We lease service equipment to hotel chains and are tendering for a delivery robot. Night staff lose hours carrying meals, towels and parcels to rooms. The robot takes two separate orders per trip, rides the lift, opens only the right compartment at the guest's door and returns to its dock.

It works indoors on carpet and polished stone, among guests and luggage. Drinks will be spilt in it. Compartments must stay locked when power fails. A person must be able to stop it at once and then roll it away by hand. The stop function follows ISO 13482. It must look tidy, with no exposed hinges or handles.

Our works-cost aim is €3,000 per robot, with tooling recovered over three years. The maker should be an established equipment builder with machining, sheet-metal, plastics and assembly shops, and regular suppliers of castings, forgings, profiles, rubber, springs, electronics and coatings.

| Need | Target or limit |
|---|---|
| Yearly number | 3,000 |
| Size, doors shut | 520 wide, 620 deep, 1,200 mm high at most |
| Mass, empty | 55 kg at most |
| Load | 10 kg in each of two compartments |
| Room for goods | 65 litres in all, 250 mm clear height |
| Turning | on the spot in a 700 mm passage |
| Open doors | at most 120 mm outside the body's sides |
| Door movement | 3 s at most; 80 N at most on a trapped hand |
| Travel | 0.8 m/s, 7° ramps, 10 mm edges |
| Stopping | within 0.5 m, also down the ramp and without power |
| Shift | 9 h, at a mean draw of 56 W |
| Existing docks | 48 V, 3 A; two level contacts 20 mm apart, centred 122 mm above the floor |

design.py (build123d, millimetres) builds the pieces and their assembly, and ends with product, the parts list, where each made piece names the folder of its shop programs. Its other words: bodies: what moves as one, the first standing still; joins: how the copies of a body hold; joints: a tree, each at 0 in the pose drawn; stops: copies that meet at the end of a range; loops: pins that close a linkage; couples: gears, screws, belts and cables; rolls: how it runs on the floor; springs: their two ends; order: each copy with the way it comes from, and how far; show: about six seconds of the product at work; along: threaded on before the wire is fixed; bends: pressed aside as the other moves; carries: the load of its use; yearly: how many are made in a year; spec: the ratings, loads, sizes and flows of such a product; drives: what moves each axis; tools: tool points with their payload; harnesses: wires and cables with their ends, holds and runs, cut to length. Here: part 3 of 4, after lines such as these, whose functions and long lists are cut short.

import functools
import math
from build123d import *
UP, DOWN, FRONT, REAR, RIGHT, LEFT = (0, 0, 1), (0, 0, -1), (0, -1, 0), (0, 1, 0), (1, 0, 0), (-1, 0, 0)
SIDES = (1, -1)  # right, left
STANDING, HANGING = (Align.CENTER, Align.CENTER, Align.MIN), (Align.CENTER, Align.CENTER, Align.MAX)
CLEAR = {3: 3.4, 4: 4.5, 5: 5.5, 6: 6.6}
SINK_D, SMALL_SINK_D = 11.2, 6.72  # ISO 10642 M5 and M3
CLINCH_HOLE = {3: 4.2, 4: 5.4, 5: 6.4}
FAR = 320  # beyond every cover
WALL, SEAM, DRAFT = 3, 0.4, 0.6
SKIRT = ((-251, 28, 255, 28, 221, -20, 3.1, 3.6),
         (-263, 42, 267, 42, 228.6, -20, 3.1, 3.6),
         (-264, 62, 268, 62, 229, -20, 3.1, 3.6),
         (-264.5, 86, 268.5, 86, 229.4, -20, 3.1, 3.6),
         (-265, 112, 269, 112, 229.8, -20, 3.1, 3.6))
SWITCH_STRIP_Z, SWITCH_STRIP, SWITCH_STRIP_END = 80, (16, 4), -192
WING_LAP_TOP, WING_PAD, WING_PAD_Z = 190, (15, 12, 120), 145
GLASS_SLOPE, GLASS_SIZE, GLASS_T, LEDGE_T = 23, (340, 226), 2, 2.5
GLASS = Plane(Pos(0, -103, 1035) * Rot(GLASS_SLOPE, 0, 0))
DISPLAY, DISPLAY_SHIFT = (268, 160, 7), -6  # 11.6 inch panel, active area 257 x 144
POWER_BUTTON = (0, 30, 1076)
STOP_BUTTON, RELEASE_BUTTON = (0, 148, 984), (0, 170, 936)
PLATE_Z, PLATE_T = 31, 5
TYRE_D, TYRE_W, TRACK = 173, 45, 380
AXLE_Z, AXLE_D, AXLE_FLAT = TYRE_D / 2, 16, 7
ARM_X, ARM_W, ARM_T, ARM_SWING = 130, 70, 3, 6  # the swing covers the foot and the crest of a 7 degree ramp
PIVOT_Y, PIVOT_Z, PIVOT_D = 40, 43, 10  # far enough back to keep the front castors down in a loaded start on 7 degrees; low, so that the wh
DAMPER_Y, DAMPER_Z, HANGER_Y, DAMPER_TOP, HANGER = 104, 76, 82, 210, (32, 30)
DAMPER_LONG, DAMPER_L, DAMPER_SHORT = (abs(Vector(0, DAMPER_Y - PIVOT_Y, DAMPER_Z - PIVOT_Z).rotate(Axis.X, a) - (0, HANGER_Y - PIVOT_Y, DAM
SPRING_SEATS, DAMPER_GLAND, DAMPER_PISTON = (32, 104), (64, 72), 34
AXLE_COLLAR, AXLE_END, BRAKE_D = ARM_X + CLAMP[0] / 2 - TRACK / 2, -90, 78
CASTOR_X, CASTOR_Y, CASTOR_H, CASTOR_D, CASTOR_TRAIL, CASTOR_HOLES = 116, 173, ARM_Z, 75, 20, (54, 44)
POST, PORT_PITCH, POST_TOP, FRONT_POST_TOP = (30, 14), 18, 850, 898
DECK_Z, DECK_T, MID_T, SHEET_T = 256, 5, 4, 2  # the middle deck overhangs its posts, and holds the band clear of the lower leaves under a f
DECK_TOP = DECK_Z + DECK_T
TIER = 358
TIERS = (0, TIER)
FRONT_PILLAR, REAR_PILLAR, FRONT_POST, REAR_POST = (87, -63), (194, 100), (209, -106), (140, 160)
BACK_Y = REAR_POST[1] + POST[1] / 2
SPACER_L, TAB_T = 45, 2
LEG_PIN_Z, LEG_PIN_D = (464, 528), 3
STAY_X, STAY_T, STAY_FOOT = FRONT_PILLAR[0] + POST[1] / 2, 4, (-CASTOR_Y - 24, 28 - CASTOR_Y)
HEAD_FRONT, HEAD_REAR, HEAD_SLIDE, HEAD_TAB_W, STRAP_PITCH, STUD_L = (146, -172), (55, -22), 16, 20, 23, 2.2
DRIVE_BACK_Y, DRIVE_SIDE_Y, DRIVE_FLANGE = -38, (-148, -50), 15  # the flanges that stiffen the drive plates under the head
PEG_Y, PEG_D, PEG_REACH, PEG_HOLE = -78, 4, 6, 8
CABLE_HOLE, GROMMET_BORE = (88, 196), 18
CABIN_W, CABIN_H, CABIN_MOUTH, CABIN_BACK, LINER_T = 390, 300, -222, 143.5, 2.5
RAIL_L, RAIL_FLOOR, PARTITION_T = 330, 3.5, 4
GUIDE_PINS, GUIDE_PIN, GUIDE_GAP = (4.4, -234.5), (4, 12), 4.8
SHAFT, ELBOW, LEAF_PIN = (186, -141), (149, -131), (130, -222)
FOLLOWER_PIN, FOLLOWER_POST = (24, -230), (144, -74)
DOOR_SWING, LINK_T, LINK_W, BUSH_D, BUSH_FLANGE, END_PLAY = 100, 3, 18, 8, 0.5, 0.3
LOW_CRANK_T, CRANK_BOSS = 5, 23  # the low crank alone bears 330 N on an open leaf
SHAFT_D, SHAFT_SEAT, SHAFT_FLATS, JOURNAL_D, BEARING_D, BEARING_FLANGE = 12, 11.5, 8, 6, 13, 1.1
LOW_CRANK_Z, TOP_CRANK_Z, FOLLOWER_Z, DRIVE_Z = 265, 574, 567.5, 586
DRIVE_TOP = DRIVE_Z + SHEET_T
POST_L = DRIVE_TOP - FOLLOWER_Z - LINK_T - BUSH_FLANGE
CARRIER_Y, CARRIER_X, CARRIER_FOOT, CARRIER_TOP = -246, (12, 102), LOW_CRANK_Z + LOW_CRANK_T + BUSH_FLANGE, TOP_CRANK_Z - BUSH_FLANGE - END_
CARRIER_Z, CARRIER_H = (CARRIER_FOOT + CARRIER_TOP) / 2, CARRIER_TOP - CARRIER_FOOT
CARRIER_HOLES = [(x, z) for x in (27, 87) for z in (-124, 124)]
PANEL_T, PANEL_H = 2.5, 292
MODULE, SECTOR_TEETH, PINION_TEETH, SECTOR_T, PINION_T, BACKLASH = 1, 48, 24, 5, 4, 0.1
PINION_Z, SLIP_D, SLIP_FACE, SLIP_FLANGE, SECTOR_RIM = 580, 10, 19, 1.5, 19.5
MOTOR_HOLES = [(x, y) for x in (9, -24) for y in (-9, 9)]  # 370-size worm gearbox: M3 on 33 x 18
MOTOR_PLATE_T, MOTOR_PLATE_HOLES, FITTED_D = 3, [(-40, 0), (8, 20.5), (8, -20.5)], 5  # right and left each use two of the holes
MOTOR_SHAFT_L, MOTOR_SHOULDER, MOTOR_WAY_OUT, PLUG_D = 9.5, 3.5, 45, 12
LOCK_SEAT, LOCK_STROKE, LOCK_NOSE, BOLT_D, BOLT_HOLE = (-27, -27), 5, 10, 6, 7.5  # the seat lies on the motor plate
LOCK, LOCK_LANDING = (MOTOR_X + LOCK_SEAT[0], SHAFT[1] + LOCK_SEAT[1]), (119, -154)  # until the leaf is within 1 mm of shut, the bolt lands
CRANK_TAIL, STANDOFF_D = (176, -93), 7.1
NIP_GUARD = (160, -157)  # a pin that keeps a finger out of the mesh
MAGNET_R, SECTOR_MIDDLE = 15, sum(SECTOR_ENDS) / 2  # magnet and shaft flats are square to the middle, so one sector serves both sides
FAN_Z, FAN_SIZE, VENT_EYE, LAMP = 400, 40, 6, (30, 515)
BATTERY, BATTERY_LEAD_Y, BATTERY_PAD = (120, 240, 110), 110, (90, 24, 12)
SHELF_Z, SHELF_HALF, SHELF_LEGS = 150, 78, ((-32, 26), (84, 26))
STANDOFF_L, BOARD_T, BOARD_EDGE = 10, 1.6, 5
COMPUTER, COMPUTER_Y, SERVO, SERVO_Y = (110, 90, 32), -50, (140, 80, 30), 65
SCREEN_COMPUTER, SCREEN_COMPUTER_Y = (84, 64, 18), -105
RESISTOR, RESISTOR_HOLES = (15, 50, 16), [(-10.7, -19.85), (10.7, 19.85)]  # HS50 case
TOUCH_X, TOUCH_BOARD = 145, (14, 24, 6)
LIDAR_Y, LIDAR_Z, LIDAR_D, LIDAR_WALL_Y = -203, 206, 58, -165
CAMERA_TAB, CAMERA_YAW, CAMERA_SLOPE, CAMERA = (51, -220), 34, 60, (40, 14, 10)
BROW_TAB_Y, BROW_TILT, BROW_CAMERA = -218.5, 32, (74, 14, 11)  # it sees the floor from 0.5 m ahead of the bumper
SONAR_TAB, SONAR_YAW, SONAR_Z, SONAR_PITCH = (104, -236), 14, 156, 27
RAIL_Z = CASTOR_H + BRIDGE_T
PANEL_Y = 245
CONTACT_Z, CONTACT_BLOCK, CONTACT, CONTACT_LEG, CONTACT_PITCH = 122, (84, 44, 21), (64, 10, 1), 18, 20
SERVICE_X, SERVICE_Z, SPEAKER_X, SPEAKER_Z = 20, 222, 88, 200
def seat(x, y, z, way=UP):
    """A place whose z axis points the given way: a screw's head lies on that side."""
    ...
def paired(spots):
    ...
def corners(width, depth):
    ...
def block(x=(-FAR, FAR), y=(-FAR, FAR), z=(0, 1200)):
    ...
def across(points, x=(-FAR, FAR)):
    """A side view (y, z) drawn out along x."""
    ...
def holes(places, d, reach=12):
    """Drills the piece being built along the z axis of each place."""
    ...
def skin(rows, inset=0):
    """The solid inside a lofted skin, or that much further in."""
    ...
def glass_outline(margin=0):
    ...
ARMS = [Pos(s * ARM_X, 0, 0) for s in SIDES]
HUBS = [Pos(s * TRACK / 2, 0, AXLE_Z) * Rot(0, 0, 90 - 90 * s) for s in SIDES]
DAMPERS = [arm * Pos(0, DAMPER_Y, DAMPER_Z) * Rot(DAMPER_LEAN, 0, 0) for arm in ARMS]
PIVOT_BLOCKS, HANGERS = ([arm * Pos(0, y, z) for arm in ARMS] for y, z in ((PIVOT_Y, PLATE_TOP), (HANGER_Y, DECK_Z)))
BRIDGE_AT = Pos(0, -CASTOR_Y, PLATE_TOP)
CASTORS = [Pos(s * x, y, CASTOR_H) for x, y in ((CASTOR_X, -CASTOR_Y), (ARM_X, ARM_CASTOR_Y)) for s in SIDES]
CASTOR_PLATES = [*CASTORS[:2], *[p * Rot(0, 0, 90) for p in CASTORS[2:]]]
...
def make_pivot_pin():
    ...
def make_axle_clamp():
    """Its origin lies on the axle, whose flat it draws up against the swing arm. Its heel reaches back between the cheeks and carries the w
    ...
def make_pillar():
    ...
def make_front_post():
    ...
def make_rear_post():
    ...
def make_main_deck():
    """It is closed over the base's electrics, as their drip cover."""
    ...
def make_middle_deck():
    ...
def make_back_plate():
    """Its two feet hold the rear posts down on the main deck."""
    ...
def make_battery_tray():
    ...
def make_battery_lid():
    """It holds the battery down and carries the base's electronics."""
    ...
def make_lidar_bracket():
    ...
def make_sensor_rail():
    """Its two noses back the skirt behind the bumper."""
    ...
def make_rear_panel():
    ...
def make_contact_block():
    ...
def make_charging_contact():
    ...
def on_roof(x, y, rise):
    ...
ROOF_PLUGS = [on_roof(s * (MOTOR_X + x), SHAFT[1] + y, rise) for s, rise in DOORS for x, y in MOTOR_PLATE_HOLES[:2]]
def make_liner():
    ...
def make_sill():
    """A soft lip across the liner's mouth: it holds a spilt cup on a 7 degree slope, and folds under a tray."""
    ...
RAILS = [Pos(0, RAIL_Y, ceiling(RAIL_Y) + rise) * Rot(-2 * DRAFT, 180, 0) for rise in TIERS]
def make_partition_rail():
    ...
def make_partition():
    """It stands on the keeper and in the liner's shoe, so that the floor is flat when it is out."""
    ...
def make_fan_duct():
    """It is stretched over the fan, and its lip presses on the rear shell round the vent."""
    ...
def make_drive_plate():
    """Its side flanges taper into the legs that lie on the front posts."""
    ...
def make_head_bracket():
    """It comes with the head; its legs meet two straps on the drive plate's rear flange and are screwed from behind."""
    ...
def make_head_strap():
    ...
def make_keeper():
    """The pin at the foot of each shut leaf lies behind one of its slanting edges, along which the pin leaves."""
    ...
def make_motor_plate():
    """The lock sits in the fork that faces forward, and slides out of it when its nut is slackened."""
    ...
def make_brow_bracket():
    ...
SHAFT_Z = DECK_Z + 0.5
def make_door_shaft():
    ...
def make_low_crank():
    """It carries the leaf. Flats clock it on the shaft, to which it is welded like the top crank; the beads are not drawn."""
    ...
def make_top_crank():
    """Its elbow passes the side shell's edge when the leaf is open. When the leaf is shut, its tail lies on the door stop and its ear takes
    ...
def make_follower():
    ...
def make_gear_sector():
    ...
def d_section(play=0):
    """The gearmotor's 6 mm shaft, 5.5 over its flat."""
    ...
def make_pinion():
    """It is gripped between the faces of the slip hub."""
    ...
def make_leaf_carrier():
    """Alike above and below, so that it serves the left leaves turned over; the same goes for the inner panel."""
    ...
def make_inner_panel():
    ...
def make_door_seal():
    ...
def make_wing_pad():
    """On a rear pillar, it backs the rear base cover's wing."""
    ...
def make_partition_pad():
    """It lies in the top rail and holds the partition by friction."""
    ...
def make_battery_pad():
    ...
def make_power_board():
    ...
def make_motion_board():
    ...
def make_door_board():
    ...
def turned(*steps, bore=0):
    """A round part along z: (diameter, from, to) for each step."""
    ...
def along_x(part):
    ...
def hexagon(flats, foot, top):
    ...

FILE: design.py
def united(*parts, less=()):
    with BuildPart() as part:
        add(list(parts))
        for cut in less:
            add(cut, mode=Mode.SUBTRACT)
    return part.part


def socket(plug, place):
    """The recess that takes a plug."""
    if plug.startswith("JST"):
        _, series, pins = plug.split()
        pitch, ends, height, depth = {"VH": (3.96, 0.3, 8.7, 7), "XH": (2.5, 2.5, 5.9, 5), "PH": (2, 2, 4.7, 4.5), "GH": (1.25, 1.4, 4.4, 3)}[series]
        width = pitch * int(pins) + ends
    else:
        width, height, depth = {"USB-A": (12.5, 5.1, 12), "USB-C": (8.6, 2.8, 6.5), "RJ45": (12, 6.8, 13), "XT30": (10.4, 5.4, 6), "MR30": (11.9, 5.7, 6), "SMA": (4.6, 4.6, 2), "FFC 40": (20.6, 0.6, 3)}[plug]
    return place * block((-width / 2, width / 2), (-height / 2, height / 2), (-depth, 0))


@functools.cache
def button_screw(d, length):
    head, height = {3: 5.7, 4: 7.6, 5: 9.5, 6: 10.5}[d], 0.55 * d
    with BuildPart() as part:
        add(turned((head, 0, height), (d, -length, 0)))
        fillet(part.edges().sort_by(Axis.Z)[-1], 0.8 * height)
        add(hexagon(0.6 * d, 0.3 * height, height), mode=Mode.SUBTRACT)
    return part.part


def tapping_screw():
    return united(turned((6.6, 0, 1.7), (3.5, -10.2, 0)), Solid.make_cone(3.3, 2.25, 1.2, Plane.XY.offset(1.7)), Solid.make_cone(0.35, 1.75, 2.8, Plane.XY.offset(-13)), less=[hexagon(2, 1.3, 3)])


def sunk_screw(d, length):
    return united(turned((d, -length, 0)), Solid.make_cone(d / 2, 1.12 * d, 0.62 * d, Plane.XY.offset(-0.62 * d)), less=[hexagon(0.6 * d, -2, 0)])


def shoulder_screw(d, shoulder, length):
    return united(turned((d + 4, shoulder, shoulder + 1.5), (d, 0, shoulder), (4, -length, 0)), less=[hexagon(3, shoulder - 0.5, shoulder + 2)])


def make_hub_stator():
    with BuildPart() as part:
        with BuildSketch(Plane.YZ):
            Circle(42)
            with PolarLocations(48, 27):
                Rectangle(16, 4.5)
            with PolarLocations(57, 27):
                Rectangle(2.4, 10.5)
            with PolarLocations(24, 6):
                Circle(9, mode=Mode.SUBTRACT)
        extrude(amount=10, both=True)
        add(along_x(turned((AXLE_D, AXLE_END, -23), (20, AXLE_COLLAR, -19), (17, -23, 20), (21, -12, 12))))  # the collar butts on the clamp and sets the track
        add(block(x=(AXLE_END, AXLE_COLLAR + 1), z=(AXLE_FLAT, 20)), mode=Mode.SUBTRACT)
        add(make_hub_brake(), mode=Mode.SUBTRACT)
    return part.part


def make_hub_brake():
    """Magnet and lined armature, drawn released; springs press the lining on the rotor's inner cover."""
    return along_x(turned((BRAKE_D, -12, 5), (BRAKE_D - 4, -15.7, -12), bore=40))


def make_hub_winding():
    with BuildPart() as part:
        with BuildSketch(Plane.YZ):
            with PolarLocations(49, 27):
                Rectangle(12, 9)
        extrude(amount=13, both=True)
        add(along_x(turned((89, 11, 14), bore=83)))
        add(make_hub_stator(), mode=Mode.SUBTRACT)
    return part.part


def make_hub_rotor():
    with BuildPart() as part:
        add(along_x(turned((136, -20, 20), (60, -22, 23))))
        add(along_x(turned((124, -16, 16), (30, -19, 19), (22, -23, 21))), mode=Mode.SUBTRACT)
        add([along_x(turned((38, a, b), bore=30)) for a, b in ((-16, -12), (12, 16))])
        with BuildSketch(Plane.YZ):
            with PolarLocations(61, 30):
                Rectangle(3.6, 11.5)
        extrude(amount=10, both=True)
    return part.part


def make_tyre():
    with BuildPart() as part:
        add(along_x(turned((TYRE_D, -TYRE_W / 2, TYRE_W / 2), bore=136)))
        fillet(part.edges().filter_by(GeomType.CIRCLE).group_by(SortBy.RADIUS)[-1], 8)
        add([along_x(turned((180, x - 1, x + 1), bore=TYRE_D - 4)) for x in (-8, 8)], mode=Mode.SUBTRACT)
    return part.part


def make_castor_plate():
    with BuildPart() as part:
        with BuildSketch():
            RectangleRounded(CASTOR_HOLES[0] + 14, CASTOR_HOLES[1] + 14, 6)
            with Locations(*corners(*CASTOR_HOLES)):
                Circle(3, mode=Mode.SUBTRACT)
        extrude(amount=-2.5)
        add(turned((42, -6, 0), (10, -14.1, 0), (18, -16, -14.1)))
    return part.part


def make_castor_fork():
    axle = CASTOR_D / 2 - CASTOR_H
    with BuildPart() as part:
        add(turned((44, -14, -6.05), bore=10.1))
        for x in (-15, 12.5):
            add(across([(-15, -13), (16, -13), (CASTOR_TRAIL + 11, axle - 9, 7), (CASTOR_TRAIL - 6, axle - 9, 7)], (x, x + 2.5)))
        add(Pos(0, CASTOR_TRAIL, axle) * along_x(turned((8, -15, 15), (13, -17, -15), (13, 15, 17))))
    return part.part


def make_castor_wheel():
    with BuildPart() as part:
        add(along_x(turned((CASTOR_D, -11, 11), (20, -12.4, 12.4), bore=8.1)))
        fillet(part.edges().filter_by(GeomType.CIRCLE).group_by(SortBy.RADIUS)[-1], 5)
    return part.part


def damper_eye(width, z, d=14):
    return Pos(0, 0, z) * along_x(turned((d, -width / 2 + 0.3, width / 2 - 0.3)))


def make_damper_body():
    return united(damper_eye(ARM_W - 2 * ARM_T, 0), turned((12, 0, 14), (18, 14, DAMPER_GLAND[1]), (32, SPRING_SEATS[0] - 3, SPRING_SEATS[0])),
                  less=[damper_eye(ARM_W, 0, 6.1), turned((14, 18, DAMPER_GLAND[0]), (6.1, *DAMPER_GLAND))])


def make_damper_rod():
    sleeve, buffer, seat_z = DAMPER_GLAND[0] + DAMPER_L - DAMPER_LONG, DAMPER_GLAND[1] + DAMPER_L - DAMPER_SHORT, SPRING_SEATS[1]
    return united(damper_eye(HANGER[0] - 2 * SHEET_T, DAMPER_L),
                  turned((13.9, DAMPER_PISTON - 5, DAMPER_PISTON), (9, DAMPER_PISTON, sleeve), (6, sleeve, buffer), (15, buffer, seat_z), (32, seat_z, seat_z + 3), (12, seat_z, DAMPER_L)),
                  less=[damper_eye(60, DAMPER_L, 6.1)])


def make_gearmotor():
    with BuildPart() as part:
        with BuildSketch():
            with Locations((-8, 0)):
                RectangleRounded(46, 32, 3)
        extrude(amount=22)
        add(Pos(0, 0, 12.5) * along_x(turned((24.4, -62, -31), (22, -74, -62))))
        add(turned((10, -2, 0)))
        add(turned((6.06, -2, 12), (12, 6, 12)), mode=Mode.SUBTRACT)
        holes([Pos(x, y) for x, y in MOTOR_HOLES], 3, 6)
        add(socket(*MOTOR_PORT), mode=Mode.SUBTRACT)
    return part.part


def make_gearmotor_shaft():
    with BuildPart() as part:
        add(turned((6, -MOTOR_SHOULDER, 8), (11, 6.05, 11.95)))
        extrude(d_section(), amount=-MOTOR_SHAFT_L)
        holes([Pos(0, 0, -MOTOR_SHAFT_L)], 3, 7)
    return part.part


SLIP_TOP = DRIVE_TOP + MOTOR_PLATE_T - MOTOR_SHOULDER - PINION_Z


def make_slip_hub():
    """A screw in the shaft's end draws it up against the end of the flat."""
    with BuildPart() as part:
        add(turned((SLIP_FACE, -SLIP_FLANGE, 0), (SLIP_D, 0, SLIP_TOP)))
        extrude(Pos(0, 0, 1) * d_section(0.04), amount=SLIP_TOP, mode=Mode.SUBTRACT)
        with Locations(seat(0, 0, -SLIP_FLANGE, DOWN)):
            CounterSinkHole(CLEAR[3] / 2, SMALL_SINK_D / 2, counter_sink_angle=90)
    return part.part


BOLT_TIP, PLUNGER, LOCK_SPRING_SEATS = TOP_CRANK_Z - DRIVE_TOP - MOTOR_PLATE_T, (2, 12), (7, 20)


def make_lock():
    return united(turned((19, 0, 22), (LOCK_NOSE, BOLT_TIP + LOCK_STROKE, 0)), less=[turned((BOLT_D + 0.06, BOLT_TIP, PLUNGER[0]), (9.06, PLUNGER[0], PLUNGER[1] + LOCK_STROKE), (5, *LOCK_SPRING_SEATS))])


def make_lock_bolt():
    with BuildPart() as part:
        add(turned((BOLT_D, BOLT_TIP, PLUNGER[0]), (9, *PLUNGER)))
        chamfer(part.edges().sort_by(Axis.Z)[0], 0.3)
        add(turned((5, *LOCK_SPRING_SEATS)), mode=Mode.SUBTRACT)
    return part.part


def make_resistor():
    with BuildPart() as part:
        with BuildSketch():
            Rectangle(29, RESISTOR[1])
            with Locations(*RESISTOR_HOLES):
                Circle(1.6, mode=Mode.SUBTRACT)
        extrude(amount=2)
        Box(*RESISTOR, align=STANDING)
    return part.part


def cased(size, screws, origin, ports):
    """An electronics case with cooling ribs on a 2 mm mounting plate."""
    spots = [(p.position.X, p.position.Y - origin) for p in screws]
    with BuildPart() as part:
        with BuildSketch():
            RectangleRounded(max(size[0], 2 * spots[0][0] + 10), max(size[1], 2 * spots[0][1] + 10), 3)
            with Locations(*spots):
                Circle(1.9, mode=Mode.SUBTRACT)
        extrude(amount=2)
        Box(*size, align=STANDING)
        with Locations((0, 0, size[2])), GridLocations(6, 0, 7, 1):
            Box(3, size[1] - 36, 8, mode=Mode.SUBTRACT)
        add([socket(*port) for port in ports.values()], mode=Mode.SUBTRACT)
    return part.part


def sensor(size, port, *extras):
    with BuildPart() as part:
        Box(*size, align=STANDING)
        fillet(part.edges().filter_by(Axis.Z), 3)
        for extra in extras:
            add(extra)
        holes([Pos(x, y) for x, y in SENSOR_HOLES], 3, 5)
        add(socket(*port), mode=Mode.SUBTRACT)
    return part.part


def make_lidar():
    with BuildPart() as part:
        add(turned((LIDAR_D, 0, 22), (LIDAR_D - 4, 22, 46)))
        fillet(part.edges().sort_by(Axis.Z)[-1], 3)
        holes([Pos(p.position.X, p.position.Y - LIDAR_Y) for p in LIDAR_SCREWS], 3, 6)
        add(socket(*SERIAL_PORT), mode=Mode.SUBTRACT)
    return part.part


def make_fan():
    with BuildPart() as part:
        with BuildSketch():
            RectangleRounded(FAN_SIZE, FAN_SIZE, 3)
            Circle(18.5, mode=Mode.SUBTRACT)
            Circle(9)
            with PolarLocations(14, 7):
                Rectangle(12, 3, rotation=20)
            with Locations(*FAN_HOLES):
                Circle(CLEAR[3] / 2, mode=Mode.SUBTRACT)
        extrude(amount=10)
    return part.part


def make_speaker():
    with BuildPart() as part:
        with BuildSketch():
            RectangleRounded(52, 52, 5)
        extrude(amount=2)
        add([Solid.make_cone(24, 15, 10), turned((30, 10, 17))])
        add(Solid.make_cone(21, 8, 6), mode=Mode.SUBTRACT)
        holes([Pos(x, y) for x, y in SPEAKER_HOLES], CLEAR[3])
    return part.part


def make_glass():
    with BuildPart() as part:
        extrude(glass_outline(), amount=GLASS_T, dir=DOWN)
        with Locations((TOUCH_X, 0, -GLASS_T)):  # the touch controller on the sensor's tail
            Box(*TOUCH_BOARD, align=HANGING)
        add(socket(*TOUCH_PORT), mode=Mode.SUBTRACT)
    return part.part


def make_display():
    with BuildPart() as part:
        Box(*DISPLAY, align=HANGING)
        Box(26, 6, DISPLAY[2] + 3, align=HANGING)
        add(socket(*DISPLAY_PORT), mode=Mode.SUBTRACT)
    return part.part


def make_battery():
    with BuildPart() as part:
        Box(*BATTERY, align=STANDING)
        fillet(part.edges(), 4)
    return part.part


def make_switch_strip():
    width, t = SWITCH_STRIP
    with BuildPart() as part:
        add(skin(SKIRT, -t) & block(y=(-FAR, SWITCH_STRIP_END), z=(SWITCH_STRIP_Z - width / 2, SWITCH_STRIP_Z + width / 2)))
        add(skin(SKIRT, -0.1), mode=Mode.SUBTRACT)
        add(seat(0, -267, SWITCH_STRIP_Z, REAR) * turned((7, 0, 8)))
    return part.part


def make_tie_mount():
    return united(block((-9, 9), (-9, 9), (0, 1.5)), block((-5, 5), (-3, 3), (0, 5)), less=[block((-2.5, 2.5), (-4, 4), (1.5, 3.5))])


def make_spacer():
    return united(hexagon(8, 0, SPACER_L), turned((4, -8, 0)), less=[turned((4, SPACER_L - 10, SPACER_L))])


def clinch_nut(d, body, height):
    return turned((body, 0, height), (CLINCH_HOLE[d], -0.9, 0), bore=d)


def m4_nut(height):
    return united(hexagon(7, 0, height), less=[turned((4, 0, height))])


def panel_nut(d, height=3):
    return united(hexagon(d + 4, 0, height), less=[turned((d, 0, height))])


# ======== Assembly

SERVICE = [seat(x, PANEL_Y, z, REAR) for x, z in paired([(SERVICE_X, SERVICE_Z)])]
LAMPS = [seat(LAMP[0], CABIN_BACK, LAMP[1] + rise, FRONT) for rise in TIERS]
# The three upper pivots of each door: where each bush's flange lies on its link, then where each shoulder screw seats.
LINK_PIVOTS = [p for door in zip(at_doors(LEAF_PIN, TOP_CRANK_Z), at_doors(FOLLOWER_PIN, FOLLOWER_Z + LINK_T, DOWN), at_doors(FOLLOWER_POST, FOLLOWER_Z + LINK_T, DOWN)) for p in door]
SHOULDER_SCREWS = [p for door in zip(at_doors(LEAF_PIN, CARRIER_TOP), at_doors(FOLLOWER_PIN, CARRIER_TOP - SHEET_T, DOWN), at_doors(FOLLOWER_POST, DRIVE_TOP - POST_L, DOWN)) for p in door]
# At the foot of each leaf: its pivot in the low crank, and the pin that lies behind the keeper.
FOOT_PINS = [p for door in zip(at_doors(LEAF_PIN, CARRIER_FOOT, DOWN), at_doors(FOLLOWER_PIN, CARRIER_FOOT, DOWN)) for p in door]
PIVOT_NUTS = behind([p for k in range(len(DOORS)) for p in (*SHOULDER_SCREWS[3 * k:3 * k + 2], *FOOT_PINS[2 * k:2 * k + 2])], 0)

CARRIERS = on_doors((0, 0), CARRIER_Z)
PINIONS = [p * Pos(0, 0, PINION_Z - DRIVE_TOP) for p in MOTOR_PLATES]
LOCKS = at_doors(LOCK, DRIVE_TOP + MOTOR_PLATE_T)

# Tie mounts: the copy that each sticks to, and its place, with x along the bundle
CROSSWISE = Rot(0, 0, 90)
TIES = {**{f"leg {s}": ("Battery lid-1", seat(s * SHELF_HALF, SHELF_LEGS[1][0], 125, (s, 0, 0)) * CROSSWISE) for s in SIDES},
        "resistor": ("Battery lid-1", seat(-SHELF_HALF, SHELF_LEGS[0][0], 115, LEFT) * CROSSWISE),
        **{f"servo {k}": ("Servo drive-1", SERVO_AT * Pos(x, y, SERVO[2]) * CROSSWISE) for k, (x, y) in enumerate(((32, 20), (58, -20)))},
        "computer": ("Navigation computer-1", COMPUTER_AT * Pos(44, -32, COMPUTER[2]) * CROSSWISE),
        **{f"rail {s}": ("Sensor rail-1", Pos(s * 50, -220, RAIL_Z + SHEET_T)) for s in SIDES},
        "stay": ("Right stay-1", seat(STAY_X, -150, 122, LEFT)),
        "brow": ("Screen computer-1", SCREEN_COMPUTER_AT * Pos(30, 10, SCREEN_COMPUTER[2]) * CROSSWISE),
        **{name: ("Rear panel-1", seat(x, PANEL_Y - SHEET_T, z, FRONT)) for name, x, z in (("dock", -90, 135), ("sound", 40, 185))},
        "deck": ("Main deck-1", seat(CABLE_HOLE[0], 124, DECK_Z, DOWN) * CROSSWISE),
        **{f"riser {s} {k}": ("Back plate-1", seat(s * 95, BACK_Y + SHEET_T, z, REAR) * CROSSWISE) for s in SIDES for k, z in enumerate(range(310, POST_TOP, 125))},
        **{f"plate {k}": (f"Drive plate-{1 + bool(rise)}", Pos(s * 105, -60, DRIVE_TOP + rise) * CROSSWISE) for k, (s, rise) in enumerate(DOORS, 1)},
        **{f"corner {k}": (f"Drive plate-{1 + bool(rise)}", Pos(s * 54, -152, DRIVE_TOP + rise) * CROSSWISE) for k, (s, rise) in enumerate(DOORS, 1)},
        **{f"roof {k}": (f"Liner-{1 + bool(rise)}", on_roof(s * 18, 100, rise) * CROSSWISE) for k, (s, rise) in enumerate(DOORS, 1)},
        **{f"slant {k}": (f"Liner-{1 + bool(rise)}", on_roof(s * 62, 32, rise) * Rot(0, 0, -50 * s)) for k, (s, rise) in enumerate(DOORS, 1)},
        **{f"head {s}": ("Liner-2", on_roof(s * 58, 85, TIER) * CROSSWISE) for s in SIDES}}
AERIAL_AT = on_roof(0, 30, TIER)

if __name__ == "__main__":
    def copies_at(places, part):
        return [p * part for p in places]

    m3, m4, m5 = button_screw(3, 6), button_screw(4, 8), button_screw(5, 10)
    assembly = Compound(children=[
        Location() * make_base_plate(),  # Base plate-1
        BRIDGE_AT * make_castor_bridge(),  # Castor bridge-1
        *copies_at(CASTOR_PLATES, make_castor_plate()),  # Castor plate
        *copies_at(CASTORS, make_castor_fork()),  # Castor fork
        *copies_at([p * Pos(0, CASTOR_TRAIL, CASTOR_D / 2 - CASTOR_H) for p in CASTORS], make_castor_wheel()),  # Castor wheel
        *copies_at(CASTOR_SCREWS, button_screw(5, 8)),  # Castor screw
        *copies_at(BRIDGE_SCREWS, m5),  # Bridge screw
        *copies_at(PIVOT_BLOCKS, make_pivot_block()),  # Pivot block
        *copies_at(PIVOT_SCREWS, button_screw(5, 16)),  # Block screw
        *copies_at(ARMS, make_swing_arm()),  # Swing arm
        *copies_at([p * seat(s * (ARM_W / 2 - ARM_T), PIVOT_Y, PIVOT_Z, (-s, 0, 0)) for p in ARMS for s in SIDES], turned((16, 0, 0.9), (PIVOT_D + 2, -ARM_T, 0), bore=PIVOT_D)),  # Pivot bush
        *copies_at([seat(s * (ARM_X + ARM_W / 2), PIVOT_Y, PIVOT_Z, (s, 0, 0)) for s in SIDES], make_pivot_pin()),  # Pivot pin
        *copies_at([seat(s * (ARM_X + ARM_W / 2 - PIN_GRIP), PIVOT_Y, PIVOT_Z, (-s, 0, 0)) for s in SIDES], turned((16, 0, 1), bore=8)),  # Pivot clip
        *copies_at([p * Pos(0, 0, AXLE_Z) for p in ARMS], make_axle_clamp()),  # Axle clamp
        *copies_at(CLAMP_SCREWS, button_screw(6, 16)),  # Clamp screw
        *copies_at(HUBS, make_hub_stator()),  # Hub motor stator
        *copies_at(HUBS, make_hub_winding()),  # Hub motor winding
        *copies_at(HUBS, make_hub_brake()),  # Hub motor brake
        *copies_at([p * seat(x, 0, 0, (1, 0, 0)) for p in HUBS for x in (-19, 12)], turned((21.5, 0, 7), bore=17)),  # Hub bearing inner
        *copies_at([p * seat(x, 0, 0, (1, 0, 0)) for p in HUBS for x in (-19, 12)], turned((30, 0, 7), bore=21.6)),  # Hub bearing outer
        *copies_at(HUBS, make_hub_rotor()),  # Hub motor rotor
        *copies_at(HUBS, make_tyre()),  # Tyre
        *copies_at(DAMPERS, make_damper_body()),  # Damper body
        *copies_at(DAMPERS, make_damper_rod()),  # Damper rod
        *copies_at([p * Pos(0, 0, SPRING_SEATS[0]) for p in DAMPERS], turned((30, 0, SPRING_SEATS[1] - SPRING_SEATS[0]), bore=23)),  # Damper spring
        *copies_at(DAMPERS, turned((13.2, DAMPER_PISTON, DAMPER_GLAND[0]), bore=9.6)),  # Rebound spring
        *copies_at([seat(s * (ARM_X + ARM_W / 2), DAMPER_Y, DAMPER_Z, (s, 0, 0)) for s in SIDES], united(turned((10, 0, 6), (6, -80, 0)), less=[hexagon(5, 2.7, 6)])),  # Low damper bolt
        *copies_at(HANGERS, make_damper_hanger()),  # Damper hanger
        *copies_at([seat(s * (ARM_X + HANGER[0] / 2), HANGER_Y, DAMPER_TOP, (s, 0, 0)) for s in SIDES], button_screw(6, 40)),  # Top damper bolt
        *copies_at([seat(s * (ARM_X - half), y, z, (-s, 0, 0)) for half, y, z in ((ARM_W / 2, DAMPER_Y, DAMPER_Z), (HANGER[0] / 2, HANGER_Y, DAMPER_TOP)) for s in SIDES], united(hexagon(10, 0, 5.2), turned((9, 5, 7)), less=[turned((6, 0, 7))])),  # Damper nut
        Location() * make_battery_tray(),  # Battery tray-1
        *copies_at(TRAY_SCREWS, button_screw(4, 6)),  # Tray screw
        Pos(0, 0, PLATE_Z) * make_battery(),  # Battery-1
        *copies_at([Pos(0, s * 65, SHELF_Z) for s in SIDES], make_battery_pad()),  # Battery pad
        Location() * make_battery_lid(),  # Battery lid-1
        *copies_at(SHELF_SCREWS, m4),  # Lid screw
        *copies_at(BOARD_STANDOFFS, turned((4.2, 0, STANDOFF_L), bore=3)),  # Board standoff
        BOARDS["power"] * make_power_board(),  # Power board-1
        BOARDS["control"] * make_motion_board(),  # Motion board-1
        *copies_at(DOOR_BOARDS, make_door_board()),  # Door board
        *copies_at(BOARD_SCREWS, m3),  # Board screw
        COMPUTER_AT * cased(COMPUTER, COMPUTER_SCREWS, COMPUTER_Y, COMPUTER_PORTS),  # Navigation computer-1
        SERVO_AT * cased(SERVO, SERVO_SCREWS, SERVO_Y, SERVO_PORTS),  # Servo drive-1
        SCREEN_COMPUTER_AT * cased(SCREEN_COMPUTER, SCREEN_COMPUTER_SCREWS, SCREEN_COMPUTER_Y, SCREEN_PORTS),  # Screen computer-1
        RESISTOR_AT * make_resistor(),  # Braking resistor-1
        *copies_at(COMPUTER_SCREWS + SERVO_SCREWS + SCREEN_COMPUTER_SCREWS + RESISTOR_SCREWS, m3),  # Case screw
        Location() * make_sensor_rail(),  # Sensor rail-1
        *copies_at(RAIL_SCREWS, button_screw(4, 6)),  # Rail screw
        *copies_at(SONARS, sensor((44, 20, 6), SERIAL_PORT, *[Pos(s * SONAR_PITCH / 2, 0) * turned((12, 6, 22)) for s in SIDES])),  # Ultrasonic sensor
        *copies_at(CORNER_LAMPS, united(block((-12, 12), (-4, 4), (0, 24)))),  # Corner lamp
        Location() * make_lidar_bracket(),  # Lidar bracket-1
        *copies_at(LIDAR_BRACKET_SCREWS + HANGER_SCREWS, button_screw(4, 6)),  # Hanger screw
        LIDAR_AT * make_lidar(),  # Lidar-1
        *copies_at(LOW_CAMERAS, sensor(CAMERA, CAMERA_PORT)),  # Low camera
        *copies_at(SONAR_SCREWS + LOW_CAMERA_SCREWS + BROW_CAMERA_SCREWS + LIDAR_SCREWS, m3),  # Sensor screw
        Location() * make_rear_panel(),  # Rear panel-1
        *copies_at(PANEL_FOOT_SCREWS + BLOCK_SCREWS, m4),  # Panel screw
        CONTACT_AT * make_contact_block(),  # Contact block-1
        *copies_at([CONTACT_AT * Pos(0, -s * CONTACT_PITCH / 2, CONTACT_BLOCK[2]) for s in SIDES], make_charging_contact()),  # Charging contact
        SERVICE[0] * united(turned((23, 0, 3), (19, -14, 0)), less=[turned((14, -7, 3))]),  # Charge socket-1
        SERVICE[1] * united(turned((23, 0, 3), (14, 3, 4), (19, -20, 0)), less=[block((-1, 1), (-4, 4), (-8, 4))]),  # Main switch-1
        *copies_at([p * seat(0, 0, -SHEET_T, DOWN) for p in SERVICE], panel_nut(19)),  # Panel nut
        *copies_at(SPEAKERS, make_speaker()),  # Speaker
        *copies_at(SPEAKER_SCREWS, m3),  # Speaker screw
        *copies_at(PILLARS, make_pillar()),  # Pillar
        *copies_at(PILLAR_SCREWS, button_screw(5, 16)),  # Post screw
        Location() * make_right_stay(),  # Right stay-1
        Location() * make_left_stay(),  # Left stay-1
        *copies_at(STAY_SCREWS, button_screw(4, 18)),  # Stay screw
        *copies_at(STAY_FOOT_SCREWS + BACK_FOOT_SCREWS, button_screw(5, 8)),  # Foot screw
        Location() * make_main_deck(),  # Main deck-1
        *copies_at(DECK_SCREWS + PANEL_TOP_SCREWS + POST_SCREWS, sunk_screw(5, 16)),  # Deck screw
        *copies_at([Pos(x, y, DECK_Z) for x, y in paired([CABLE_HOLE])], turned((44, -2, 0), (40, 0, DECK_T), (44, DECK_T, DECK_T + 2), (GROMMET_BORE + 4, DECK_T, DECK_T + 8), bore=GROMMET_BORE)),  # Grommet
        *copies_at(POSTS[:2], make_front_post()),  # Front post
        *copies_at(POSTS[2:], make_rear_post()),  # Rear post
        Location() * make_back_plate(),  # Back plate-1
        *copies_at(BACK_SCREWS, button_screw(4, 16)),  # Back plate screw
        *copies_at(FANS, make_fan()),  # Cabin fan
        *copies_at(FAN_SCREWS, button_screw(3, 14)),  # Fan screw
        *copies_at(FANS, make_fan_duct()),  # Fan duct
        Location() * make_middle_deck(),  # Middle deck-1
        *copies_at([p for _, p in CLINCH_NUTS[3]], clinch_nut(3, 6.3, 1.5)),  # Clinch nut M3
        *copies_at([p for _, p in CLINCH_NUTS[4]], clinch_nut(4, 7.9, 2)),  # Clinch nut M4
        *copies_at([p for _, p in CLINCH_NUTS[5]], clinch_nut(5, 8.7, 2)),  # Clinch nut M5
        *copies_at(MID_SCREWS, button_screw(4, 20)),  # Middle deck screw
        *copies_at(PEGS, turned((11, 0, 1.5), (PEG_HOLE, -MID_T, 0), (PEG_HOLE + 1.2, -MID_T - 1.5, -MID_T), bore=PEG_D)),  # Peg grommet
        *copies_at([Pos(0, 0, rise) for rise in TIERS], make_keeper()),  # Keeper
        *copies_at(KEEPER_SCREWS, sunk_screw(3, 8)),  # Keeper screw
        *copies_at([Pos(x, y, DECK_TOP + rise) for rise in TIERS for x, y in paired([GUIDE_PINS])], turned((GUIDE_PIN[0], 0, GUIDE_PIN[1]))),  # Guide pin
        *copies_at([Pos(0, 0, rise) for rise in TIERS], make_liner()),  # Liner
        *copies_at(LINER_SCREWS, tapping_screw()),  # Liner screw
        *copies_at([Pos(0, 0, rise) for rise in TIERS], make_sill()),  # Sill
        *copies_at(ROOF_PLUGS, turned((16, -LINER_T - 1, -LINER_T), (PLUG_D, -LINER_T, 0), (PLUG_D + 1.2, 0, 1))),  # Roof plug
        *copies_at(LAMPS, turned((30, 0, 3), (19.8, -10, 0), (20.6, -LINER_T - 1.2, -LINER_T - 0.1))),  # Cabin lamp
        *copies_at(RAILS, make_partition_rail()),  # Partition rail
        *copies_at([Pos(0, 0, rise) for rise in TIERS], make_partition()),  # Partition
        *copies_at([p * Pos(0, 280, RAIL_FLOOR) for p in RAILS], make_partition_pad()),  # Partition pad
        *copies_at([Pos(s * (FRONT_POST[0] - 2), FRONT_POST[1] - POST[0] / 2, CARRIER_Z + rise) for s, rise in DOORS], make_door_seal()),  # Door seal
        *copies_at([Pos(0, 0, rise) for rise in TIERS], make_drive_plate()),  # Drive plate
        *copies_at(LEG_SCREWS, button_screw(4, 18)),  # Drive plate screw
        *copies_at(LEG_PINS, turned((LEG_PIN_D, -18, 0), bore=1.8)),  # Spring pin
        *copies_at(at_doors(SHAFT, DECK_TOP) + at_doors(SHAFT, DRIVE_Z, DOWN), turned((15, 0, BEARING_FLANGE), (BEARING_D, BEARING_FLANGE - 5, 0), bore=8.3)),  # Door bearing outer
        *copies_at(at_doors(SHAFT, DECK_TOP) + at_doors(SHAFT, DRIVE_Z, DOWN), turned((8.2, BEARING_FLANGE - 5, BEARING_FLANGE), bore=JOURNAL_D)),  # Door bearing inner
        *copies_at(on_shafts(SHAFT_Z, SECTOR_MIDDLE), make_door_shaft()),  # Door shaft
        *copies_at(on_doors(SHAFT, LOW_CRANK_Z, LOW_CRANK_T), make_low_crank()),  # Low crank
        *copies_at(on_doors(SHAFT, TOP_CRANK_Z, LINK_T), make_top_crank()),  # Top crank
        *copies_at(on_shafts(TOP_CRANK_Z + LINK_T), make_gear_sector()),  # Gear sector
        *copies_at(at_doors(END_SENSORS[0], TOP_CRANK_Z + LINK_T + 1), turned((5, 0, 4))),  # Magnet
        *copies_at(at_doors(SHAFT, TOP_CRANK_Z + LINK_T + SECTOR_T), turned((14, 0, 0.9), bore=7)),  # Shaft clip
        *copies_at(on_doors(FOLLOWER_POST, FOLLOWER_Z, LINK_T), make_follower()),  # Follower
        *copies_at(at_doors(FOLLOWER_POST, DRIVE_TOP, DOWN), turned((STANDOFF_D, 0, POST_L), bore=4)),  # Follower post
        *copies_at(at_doors(DOOR_STOP, DRIVE_TOP, DOWN), turned((STANDOFF_D, 0, POST_L), bore=4)),  # Door stop
        *copies_at(LINK_PIVOTS, turned((12, -BUSH_FLANGE, 0), (BUSH_D, 0, LINK_T), bore=6.06)),  # Link bush
        *copies_at(at_doors(LEAF_PIN, LOW_CRANK_Z + LOW_CRANK_T, DOWN), turned((12, -BUSH_FLANGE, 0), (BUSH_D, 0, LOW_CRANK_T), bore=6.06)),  # Low bush
        *copies_at(SHOULDER_SCREWS, shoulder_screw(6, 4, 4)),  # Shoulder screw
        *copies_at(FOOT_PINS, shoulder_screw(6, 6, 4)),  # Long shoulder screw
        *copies_at(MOTORS, make_gearmotor()),  # Door motor
        *copies_at(MOTORS, make_gearmotor_shaft()),  # Door motor shaft
        *copies_at(PINIONS, make_pinion()),  # Pinion
        *copies_at(PINIONS, make_slip_hub()),  # Slip hub
        *copies_at([p * Pos(0, 0, PINION_T) for p in PINIONS], turned((SLIP_FACE, 0, SLIP_FLANGE), bore=SLIP_D + 0.2)),  # Slip hub spring
        *copies_at([p * seat(0, 0, SLIP_TOP, DOWN) for p in PINIONS], panel_nut(SLIP_D, 2)),  # Slip hub nut
        *copies_at(MOTOR_PLATES, make_motor_plate()),  # Motor plate
        *copies_at(MOTOR_SCREWS + [p * seat(0, 0, -SLIP_FLANGE, DOWN) for p in PINIONS], sunk_screw(3, 8)),  # Motor screw
        *copies_at([p * Pos(0, 0, -1.8) for p in MOTOR_PLATE_SCREWS], shoulder_screw(FITTED_D - 0.02, 1.8, 3)),  # Motor plate screw
        *copies_at(LOCKS, make_lock()),  # Lock solenoid
        *copies_at(LOCKS, make_lock_bolt()),  # Lock bolt
        *copies_at(LOCKS, turned((4.5, *LOCK_SPRING_SEATS), bore=3.9)),  # Lock spring
        *copies_at(behind(LOCKS, 0, MOTOR_PLATE_T), panel_nut(LOCK_NOSE)),  # Lock nut
        *copies_at(at_doors(NIP_GUARD, DRIVE_TOP, DOWN), turned((CLINCH_HOLE[3], 0, STANDOFF_L), bore=3)),  # Nip guard
        *copies_at(PIVOT_NUTS, m4_nut(2)),  # Pivot nut
        *copies_at([p for door in zip(*[at_doors(spot, DRIVE_TOP) for spot in END_SENSORS]) for p in door], united(turned((4, -4.5, 0)), hexagon(7, 0, 6))),  # End sensor
        *copies_at(CARRIERS, make_leaf_carrier()),  # Leaf carrier
        *copies_at(CARRIERS, make_inner_panel()),  # Inner panel
        *copies_at([p * seat(x, CARRIER_Y + SHEET_T + PANEL_T, z, REAR) for p in CARRIERS for x, z in CARRIER_HOLES], tapping_screw()),  # Leaf screw
        Location() * make_lower_right_leaf(),  # Lower right leaf-1
        Location() * make_lower_left_leaf(),  # Lower left leaf-1
        Location() * make_upper_right_leaf(),  # Upper right leaf-1
        Location() * make_upper_left_leaf(),  # Upper left leaf-1
        Location() * make_band(),  # Band-1
        *copies_at(BAND_SCREWS, button_screw(3, 14)),  # Band screw
        Location() * make_brow_bracket(),  # Brow bracket-1
        *copies_at(BROW_BRACKET_SCREWS, m3),  # Brow screw
        BROW_CAMERA_AT * sensor(BROW_CAMERA, BROW_PORT),  # Brow camera-1
        *copies_at(SHELL_SPACERS + SLOT_SPACERS, make_spacer()),  # Spacer
        *copies_at(HEAD_SPACERS, united(hexagon(10, 0, SPACER_L), less=[turned((4, 0, 10), (4, SPACER_L - 10, SPACER_L))])),  # Head spacer
        *copies_at([p * UNDERSIDE for p in HEAD_SPACERS], shoulder_screw(6, STUD_L, 6)),  # Head stud
        Location() * make_head_bracket(),  # Head bracket-1
        *copies_at([seat(x, DRIVE_BACK_Y, DRIVE_TOP + TIER, REAR) for x, _ in paired([HEAD_REAR])], make_head_strap()),  # Head strap
        *copies_at(HEAD_LOCK_SCREWS + STRAP_SCREWS, m4),  # Head screw
        Location() * make_right_shell(),  # Right shell-1
        Location() * make_left_shell(),  # Left shell-1
        *copies_at(SHELL_TOP_SCREWS + SHELL_FOOT_SCREWS, button_screw(4, 6)),  # Tab screw
        Location() * make_rear_shell(),  # Rear shell-1
        seat(*STOP_BUTTON, REAR) * turned((32, 12, 20), (18, 4, 12), (29, 0, 4), (22, -32, 0)),  # Stop button-1
        seat(*RELEASE_BUTTON, REAR) * turned((19, 0, 1.5), (12, 1.5, 3), (16, -22, 0)),  # Release button-1
        seat(*RELEASE_BUTTON, REAR) * seat(0, 0, -WALL, DOWN) * panel_nut(16),  # Release nut-1
        Location() * make_head_shell(),  # Head shell-1
        Pos(POWER_BUTTON) * united(turned((28, 0, 1.5), (22, -22, 0)), less=[turned((21, 1, 2), bore=19)]),  # Power button-1
        *copies_at([p * seat(0, 0, -WALL, DOWN) for p in (seat(*STOP_BUTTON, REAR), Pos(POWER_BUTTON))], panel_nut(22)),  # Button nut
        Location() * make_brow_window(),  # Brow window-1
        GLASS.location * make_glass(),  # Cover glass-1
        DISPLAY_AT * make_display(),  # Display-1
        Location() * make_front_base_cover(),  # Front base cover-1
        *copies_at(LOW_WINDOWS, make_camera_window()),  # Camera window
        Location() * make_right_lens(),  # Right lens-1
        Location() * make_left_lens(),  # Left lens-1
        Location() * make_rear_base_cover(),  # Rear base cover-1
        *copies_at([Pos(s * (REAR_PILLAR[0] + POST[0] / 2), REAR_PILLAR[1], WING_PAD_Z) * Rot(0, 0, 90 - 90 * s) for s in SIDES], make_wing_pad()),  # Wing pad
        Location() * make_skirt(),  # Skirt-1

        *copies_at(REAR_SHELL_SCREWS + HEAD_SCREWS + SLOT_SCREWS + NOSE_SCREWS + TAIL_SCREWS + SKIRT_SCREWS, m4),  # Cover screw
        Location() * make_switch_strip(),  # Switch strip-1
        Location() * make_bumper(),  # Bumper-1
        *copies_at([place for _, place in TIES.values()], make_tie_mount()),  # Tie mount
        AERIAL_AT * united(block((-30, 30), (-9, 9), (0, 1)), block((-3, 3), (-9, -2), (0, 4))),  # Aerial-1
    ])


# ======== Product

def made(material, finish, *names, **more):
    return {n: {"folder": n.lower().replace(" ", "_"), "material": material, "finish": finish, **more} for n in names}


def bought(what, *names, **more):
    return {n: {"bought": what, **more} for n in names}


def thread(d, start, end, spots=((0, 0),), male=False):
    return [{"male": male, "d": d, "pitch": {3: 0.5, 4: 0.7, 5: 0.8}.get(d, 1), "from": [x, y, start], "to": [x, y, end]} for x, y in spots]


def some(name, first, last=None):
    return [f"{name}-{k}" for k in range(first, (last or first) + 1)]


def share(name, k, each):
    """The k-th lot of so many copies."""
    return some(name, each * (k - 1) + 1, each * k)


def each(k, *names):
    return [f"{n}-{k}" for n in names]


def put(copies, way=UP, travel=40, **more):
    return {"put": [copies] if isinstance(copies, str) else copies, "from": list(way), "travel": travel, **more}


def group(name, first, *steps):
    return {"group": name, "steps": [{"put": [first] if isinstance(first, str) else first}, *steps]}


def way_of(place, sign=1):
    return list(Plane(place).z_dir * sign)


def spot(place, x=0, y=0, z=0):
    return list((place * Pos(x, y, z)).position)


WHITE, BLACK = "#f1eee8 paint", "black plastic"
HUB = "hub servo motor 6.5 inch, 48 V, 6 N m rated, 18 N m peak, 205 rpm, 4096-count encoder, spring-applied brake 7 N m (48 V, 9 W to release, 1.5 W to hold off), IP65"
CASTOR = "swivel plate castor 75 mm, polyurethane, ball race, 50 kg"
DAMPER = "self-centring coil-over damper 136 mm, stroke 14, with eye sleeves and rubber stops: main and rebound spring of 8 N/mm, each 80 N at mid stroke"
GEARMOTOR = "worm gear motor 370, 24 V 6 W, 260:1, 15 rpm, 0.9 N m, self-locking, Hall encoder, suppressed, shaft tapped M3"
SLIP_HUB = "friction slip hub for a 6 mm D shaft, set to 1.8 N m"  # a leaf gives way to 45 N
DOOR_LOCK = "solenoid bolt 19 x 22, spring-locked, power to release, 6 mm bolt with its switch, 24 V 8 W at 25 % duty, 2.5 N at 5 mm"  # staff release it from the screen
DOOR_NAMES = ("lower right", "lower left", "upper right", "upper left")
WHEELS = list(zip((1, 2), ("right", "left"), SIDES))
CASTOR_NAMES = ("front right", "front left", "rear right", "rear left")

pieces = {
    **made("ABS", WHITE, "Right shell", "Left shell", "Rear shell", "Head shell", "Front base cover", "Rear base cover"),
    **made("PC-ABS", WHITE, "Lower right leaf", "Lower left leaf", "Upper right leaf", "Upper left leaf"),
    **made("HIPS", "light grey plastic", "Liner"),
    **made("ABS", "light grey plastic", "Inner panel", "Partition"),
    **made("PVC", "light grey plastic", "Partition rail"),
    **made("ABS", BLACK, "Band", "Skirt"),
    **made("PC", BLACK, "Brow window", "Camera window"),
    **made("PC", "#1c2f86 plastic", "Right lens", "Left lens"),
    **made("rubber EPDM", "black rubber", "Bumper", "Fan duct"),
    **made("rubber EPDM", "grey rubber", "Sill"),
    **made("foam", "grey foam", "Door seal", "Partition pad", "Battery pad", "Wing pad"),
    **made("PA6-GF30 V0", BLACK, "Contact block"),
    **made("brass C260", "nickel", "Charging contact"),
    **made("mild steel S235", "black paint", "Base plate"),
    **made("structural steel S355", "zinc steel", "Castor bridge", "Swing arm", "Leaf carrier", "Door shaft", "Low crank", "Top crank", "Follower"),
    **made("steel DC01", "zinc steel", "Battery tray", "Lidar bracket", "Sensor rail", "Rear panel", "Drive plate", "Motor plate", "Brow bracket", "Head bracket", "Head strap", "Damper hanger"),
    **made("aluminium 5052-H32", "aluminium", "Main deck", "Middle deck", "Back plate", "Battery lid", "Right stay", "Left stay", "Keeper"),
    **made("aluminium 6063-T6", "anodised aluminium", "Pillar", "Front post", "Rear post"),
    **made("aluminium 6061-T6", "aluminium", "Axle clamp", "Pivot block"),
    **made("cold-heading steel C10C", "zinc steel", "Pivot pin"),
    **made("sintered steel", "steel", "Gear sector", "Pinion"),
    **made("FR4", "green", "Power board", "Motion board", "Door board"),
    **bought(HUB, "Hub motor stator", finish="steel", grams=920),
    **bought(HUB, "Hub motor winding", finish="copper", grams=450),
    **bought(HUB, "Hub motor brake", finish="blackened steel", grams=480),
    **bought(HUB, "Hub motor rotor", finish="aluminium", grams=1300),
    **bought(HUB, "Hub bearing inner", "Hub bearing outer", finish="steel", grams=9),
    **bought(HUB, "Tyre", finish="black rubber", material="rubber", grams=480),
    **bought(CASTOR, "Castor plate", "Castor fork", finish="zinc steel", grams=110),
    **bought(CASTOR, "Castor wheel", finish="dark grey plastic", grams=105),
    **bought(DAMPER, "Damper body", "Damper rod", finish="blackened steel", grams=70),
    **bought(DAMPER, "Damper spring", finish="red paint", material="spring steel", grams=50),
    **bought(DAMPER, "Rebound spring", finish="steel", material="spring steel", grams=7),
    **bought(GEARMOTOR, "Door motor", finish="zinc steel", grams=160, threads=thread(3, 0, 6, MOTOR_HOLES)),
    **bought(GEARMOTOR, "Door motor shaft", finish="steel", grams=10, threads=thread(3, -MOTOR_SHAFT_L, 7 - MOTOR_SHAFT_L)),
    **bought(SLIP_HUB, "Slip hub", finish="steel", grams=6, threads=thread(SLIP_D, PINION_T, SLIP_TOP, male=True)),
    **bought("lined washer and disc spring of the slip hub, 350 N as set", "Slip hub spring", finish="blackened steel", material="spring steel", grams=2),  # drawn pressed flat
    **bought("setting nut M10 x 1 of the slip hub, thread lock", "Slip hub nut", finish="steel", grams=1.5, threads=thread(SLIP_D, 0, 2)),
    **bought(DOOR_LOCK, "Lock solenoid", finish="zinc steel", grams=36, threads=thread(LOCK_NOSE, 0, -8, male=True)),
    **bought(DOOR_LOCK, "Lock bolt", finish="stainless steel", grams=8),
    **bought(DOOR_LOCK, "Lock spring", finish="stainless steel", material="spring steel", grams=0.1),
    **bought("panel nut M10 x 1", "Lock nut", finish="nickel", grams=2, threads=thread(LOCK_NOSE, 0, 3)),
    **bought("flanged ball bearing F686-2RS, 6 x 13 x 5", "Door bearing outer", "Door bearing inner", finish="steel", grams=1),
    **bought("flanged plain bush 10 x 12 x 4", "Pivot bush", finish="bronze", material="sintered bronze", grams=2),
    **bought("flanged plain bush 6 x 8 x 3.5", "Link bush", finish="white plastic", material="acetal (POM)", grams=0.2),
    **bought("flanged plain bush 6 x 8 x 5.5", "Low bush", finish="white plastic", material="acetal (POM)", grams=0.2),
    **bought("low-head shoulder screw 6 x 4, M4, thread lock", "Shoulder screw", finish="stainless steel", grams=2.5, threads=thread(4, 0, -4, male=True)),
    **bought("low-head shoulder screw 6 x 6, M4, thread lock", "Long shoulder screw", finish="stainless steel", grams=2.9, threads=thread(4, 0, -4, male=True)),
    **bought("low-head shoulder screw 6 x 2.2, M4, thread lock", "Head stud", finish="stainless steel", grams=2, threads=thread(4, 0, -6, male=True)),
    **bought("low-head shoulder screw 5 x 1.8, M4, thread lock", "Motor plate screw", finish="stainless steel", grams=1.3, threads=thread(4, 0, -3, male=True)),
    **bought("hexagon spacer M4 x 45, male and female", "Spacer", finish="nickel", grams=18, threads=thread(4, 0, -8, male=True) + thread(4, SPACER_L, SPACER_L - 10)),
    **bought("hexagon spacer M4 x 45, 10 across flats, female at both ends", "Head spacer", finish="aluminium", grams=10, threads=thread(4, 0, 10) + thread(4, SPACER_L, SPACER_L - 10)),
    **bought("split sleeve grommet for a 40 hole", "Grommet", finish="black rubber", material="rubber EPDM", grams=12),
    **bought(f"push-in grommet {PEG_D} x {PEG_HOLE} for a {MID_T} mm panel", "Peg grommet", finish="black rubber", material="rubber EPDM", grams=0.5),
    **bought("blanking plug for a 12 hole", "Roof plug", finish="light grey plastic", material="silicone", grams=0.7),
    **bought("lithium-ion battery 48 V 12 Ah with protection board, thermistor and CAN gauge", "Battery", finish="blue plastic", grams=4300),
    **bought("fanless navigation computer 12 V 15 W with audio amplifier", "Navigation computer", finish="dark grey paint", grams=380),
    **bought("two-channel servo drive 48 V, 2 x 15 A, with precharge, CAN terminator, two STO inputs and a 57 V braking chopper", "Servo drive", finish="black paint", grams=400),
    **bought("aluminium-clad resistor 15 ohm, HS50", "Braking resistor", finish="anodised aluminium", grams=32),
    **bought("screen computer 24 V 6 W with Wi-Fi and 4G", "Screen computer", finish="aluminium", grams=110),
    **bought("ultrasonic range sensor 5 V, two transducers", "Ultrasonic sensor", finish="dark grey plastic", grams=14, threads=thread(3, 0, 5, SENSOR_HOLES)),
    **bought("lidar scanner 25 m, 5 V 2 W", "Lidar", finish=BLACK, grams=170, threads=thread(3, 0, 6, corners(32, 32))),
    **bought("stereo depth camera module, USB 1.5 W", "Low camera", finish=BLACK, grams=20, threads=thread(3, 0, 5, SENSOR_HOLES)),
    **bought("stereo depth camera module 74 mm, 87 x 58 degrees, USB 2 W", "Brow camera", finish=BLACK, grams=30, threads=thread(3, 0, 5, SENSOR_HOLES)),
    **bought("LED module 12 V 0.5 W, blue, self-adhesive", "Corner lamp", finish="white plastic", grams=6),
    **bought("snap-in LED cabin lamp 24 V 1 W", "Cabin lamp", finish="white plastic", grams=8),
    **bought("fan 40 x 10, 24 V 1 W", "Cabin fan", finish=BLACK, grams=14),
    **bought("Hall limit switch M4, 5 V, with lead", "End sensor", finish="nickel", grams=3, threads=thread(4, 0, -4.5, male=True)),
    **bought("loudspeaker 50 mm, 8 ohm 3 W", "Speaker", finish=BLACK, grams=55),
    **bought("two-pole charge socket M19, 60 V 5 A", "Charge socket", finish="nickel", grams=18, threads=thread(19, 0, -12, male=True)),
    **bought("key switch M19, 60 V 20 A, key free in both positions", "Main switch", finish="nickel", grams=35, threads=thread(19, 0, -12, male=True)),
    **bought("panel nut M19 x 1", "Panel nut", finish="nickel", grams=4, threads=thread(19, 0, 3)),
    **bought("emergency stop button 22 mm, latching, two NC contacts", "Stop button", finish="red plastic", grams=45, threads=thread(22, 0, -12, male=True)),
    **bought("flush push button 22 mm, two NO contacts", "Power button", finish="stainless steel", grams=25, threads=thread(22, 0, -12, male=True)),
    **bought("panel nut M22 x 1", "Button nut", finish="nickel", grams=5, threads=thread(22, 0, 3)),
    **bought("push button 16 mm, momentary, two NO contacts, 60 V 1 A DC", "Release button", finish="stainless steel", grams=14, threads=thread(16, 0, -12, male=True)),
    **bought("panel nut M16 x 1", "Release nut", finish="nickel", grams=3, threads=thread(16, 0, 3)),
    **bought("touch cover glass 340 x 226 x 2, toughened, black, with USB touch controller", "Cover glass", finish="#0c0c10 plastic", material="glass", grams=330),
    **bought("LCD 11.6 inch, 1920 x 1080, 4 W", "Display", finish="dark grey plastic", grams=290),
    **bought("pressure switch strip 16 x 4, self-adhesive", "Switch strip", finish="black rubber", material="rubber", grams=45),
    **bought("ISO7380 M3x6 with nylon patch", "Board screw", "Case screw", "Sensor screw", "Speaker screw", "Brow screw"),  # a patch wherever a screw touches plastics, which thread lock would crack
    **bought("ISO10642 M3x8 with thread lock", "Motor screw", "Keeper screw"),
    **bought("ISO7380 M3x14 with nylon patch", "Fan screw", "Band screw"),
    **bought("ISO7380 M4x6 with nylon patch", "Tray screw", "Rail screw", "Hanger screw", "Tab screw"),
    **bought("ISO7380 M4x8 with nylon patch", "Lid screw", "Panel screw", "Cover screw", "Head screw"),
    **bought("ISO7380 M4x16 with thread lock", "Back plate screw"),
    **bought("ISO7380 M4x18 with thread lock", "Drive plate screw", "Stay screw"),
    **bought("ISO7380 M4x20 with thread lock", "Middle deck screw"),
    **bought("ISO7380 M5x8 with thread lock", "Castor screw", "Foot screw"),
    **bought("ISO7380 M5x10 with thread lock", "Bridge screw"),
    **bought("ISO7380 M5x16 with thread lock", "Post screw", "Block screw"),
    **bought("ISO10642 M5x16 with thread lock", "Deck screw"),
    **bought("ISO7380 M6x16 with thread lock", "Clamp screw"),
    **bought("ISO4762 M6x80", "Low damper bolt"),
    **bought("ISO7380 M6x40", "Top damper bolt"),
    **bought("ISO7040 M6", "Damper nut"),
    **bought("TAPPING 3.5x13", "Liner screw", "Leaf screw"),
    **{f"Clinch nut M{d}": {"bought": f"CLINCH M{d}"} for d in CLINCHED},
    **bought("slotted spring pin 3 x 18, ISO 8752", "Spring pin", finish="blackened steel", grams=0.6),  # drawn as fitted, without its slot
    **bought("ISO4035 M4", "Pivot nut"),
    **bought(f"STANDOFF M3x{STANDOFF_L}", "Board standoff", "Nip guard"),  # self-clinching, like the posts; their heads sink flush into the sheet and are not drawn
    **bought(f"STANDOFF M4x{POST_L:g}", "Follower post", "Door stop"),
    **bought("ISO2338 {}x{}".format(*GUIDE_PIN), "Guide pin"),
    **bought("DIN6799 7", "Shaft clip"),
    **bought("DIN6799 8", "Pivot clip"),
    **bought("MAGNET 5x4", "Magnet"),
    **bought("self-adhesive cable tie mount 18 x 18", "Tie mount", finish="white plastic", material="PA6", grams=0.8),
    **bought("self-adhesive Wi-Fi and 4G aerial with coaxial lead", "Aerial", finish=BLACK, grams=4),
}

bodies, joints, loops, couples, springs, drives, stops = {"chassis": ["Base plate-1"]}, [], [], [], [], [], []
joins = [
    *[[c, "Battery lid-1", "press"] for c in some("Board standoff", 1, 10)],
    *[[c, "Back plate-1", "press"] for c in some("Board standoff", 11, 18)],
    *[[c, "Battery lid-1", "glue"] for c in some("Battery pad", 1, 2)],
    *[[c, "Sensor rail-1", "glue"] for c in some("Corner lamp", 1, 2)],
    *[[c, "Contact block-1", "snap"] for c in some("Charging contact", 1, 2)],
    *[[f"Clinch nut M{d}-{k}", host, "press"] for d, nuts in CLINCH_NUTS.items() for k, (host, _) in enumerate(nuts, 1)],
    *[[c, "Main deck-1", "snap"] for c in some("Grommet", 1, 2)],
    *[[*each(k, "Fan duct", "Cabin fan"), "press"] for k in (1, 2)],
    *[[f"Wing pad-{k}", f"Pillar-{k + 2}", "glue"] for k in (1, 2)],
    *[[c, "Middle deck-1", "snap"] for c in some("Peg grommet", 1, 2)],
    *[[c, "Front base cover-1", "glue"] for c in (*some("Camera window", 1, 2), "Right lens-1", "Left lens-1")],
    *[[c, "Head shell-1", "glue"] for c in ("Brow window-1", "Cover glass-1")],  # the glass lies on elastic tape, which is not drawn
    *[[c, "Skirt-1", "glue"] for c in ("Switch strip-1", "Bumper-1")],
    ["Display-1", "Cover glass-1", "glue"],
    ["Aerial-1", "Liner-2", "glue"],
    *[[f"Tie mount-{k}", host, "glue"] for k, (host, _) in enumerate(TIES.values(), 1)],
]


def hub_screw(k):
    return f"Motor screw-{len(MOTOR_SCREWS) + k}"


def hinge(name, on, moves, at, axis, **more):
    joints.append({"name": name, "type": "hinge", "on": on, "moves": moves, "at": list(at), "axis": list(axis), **more})
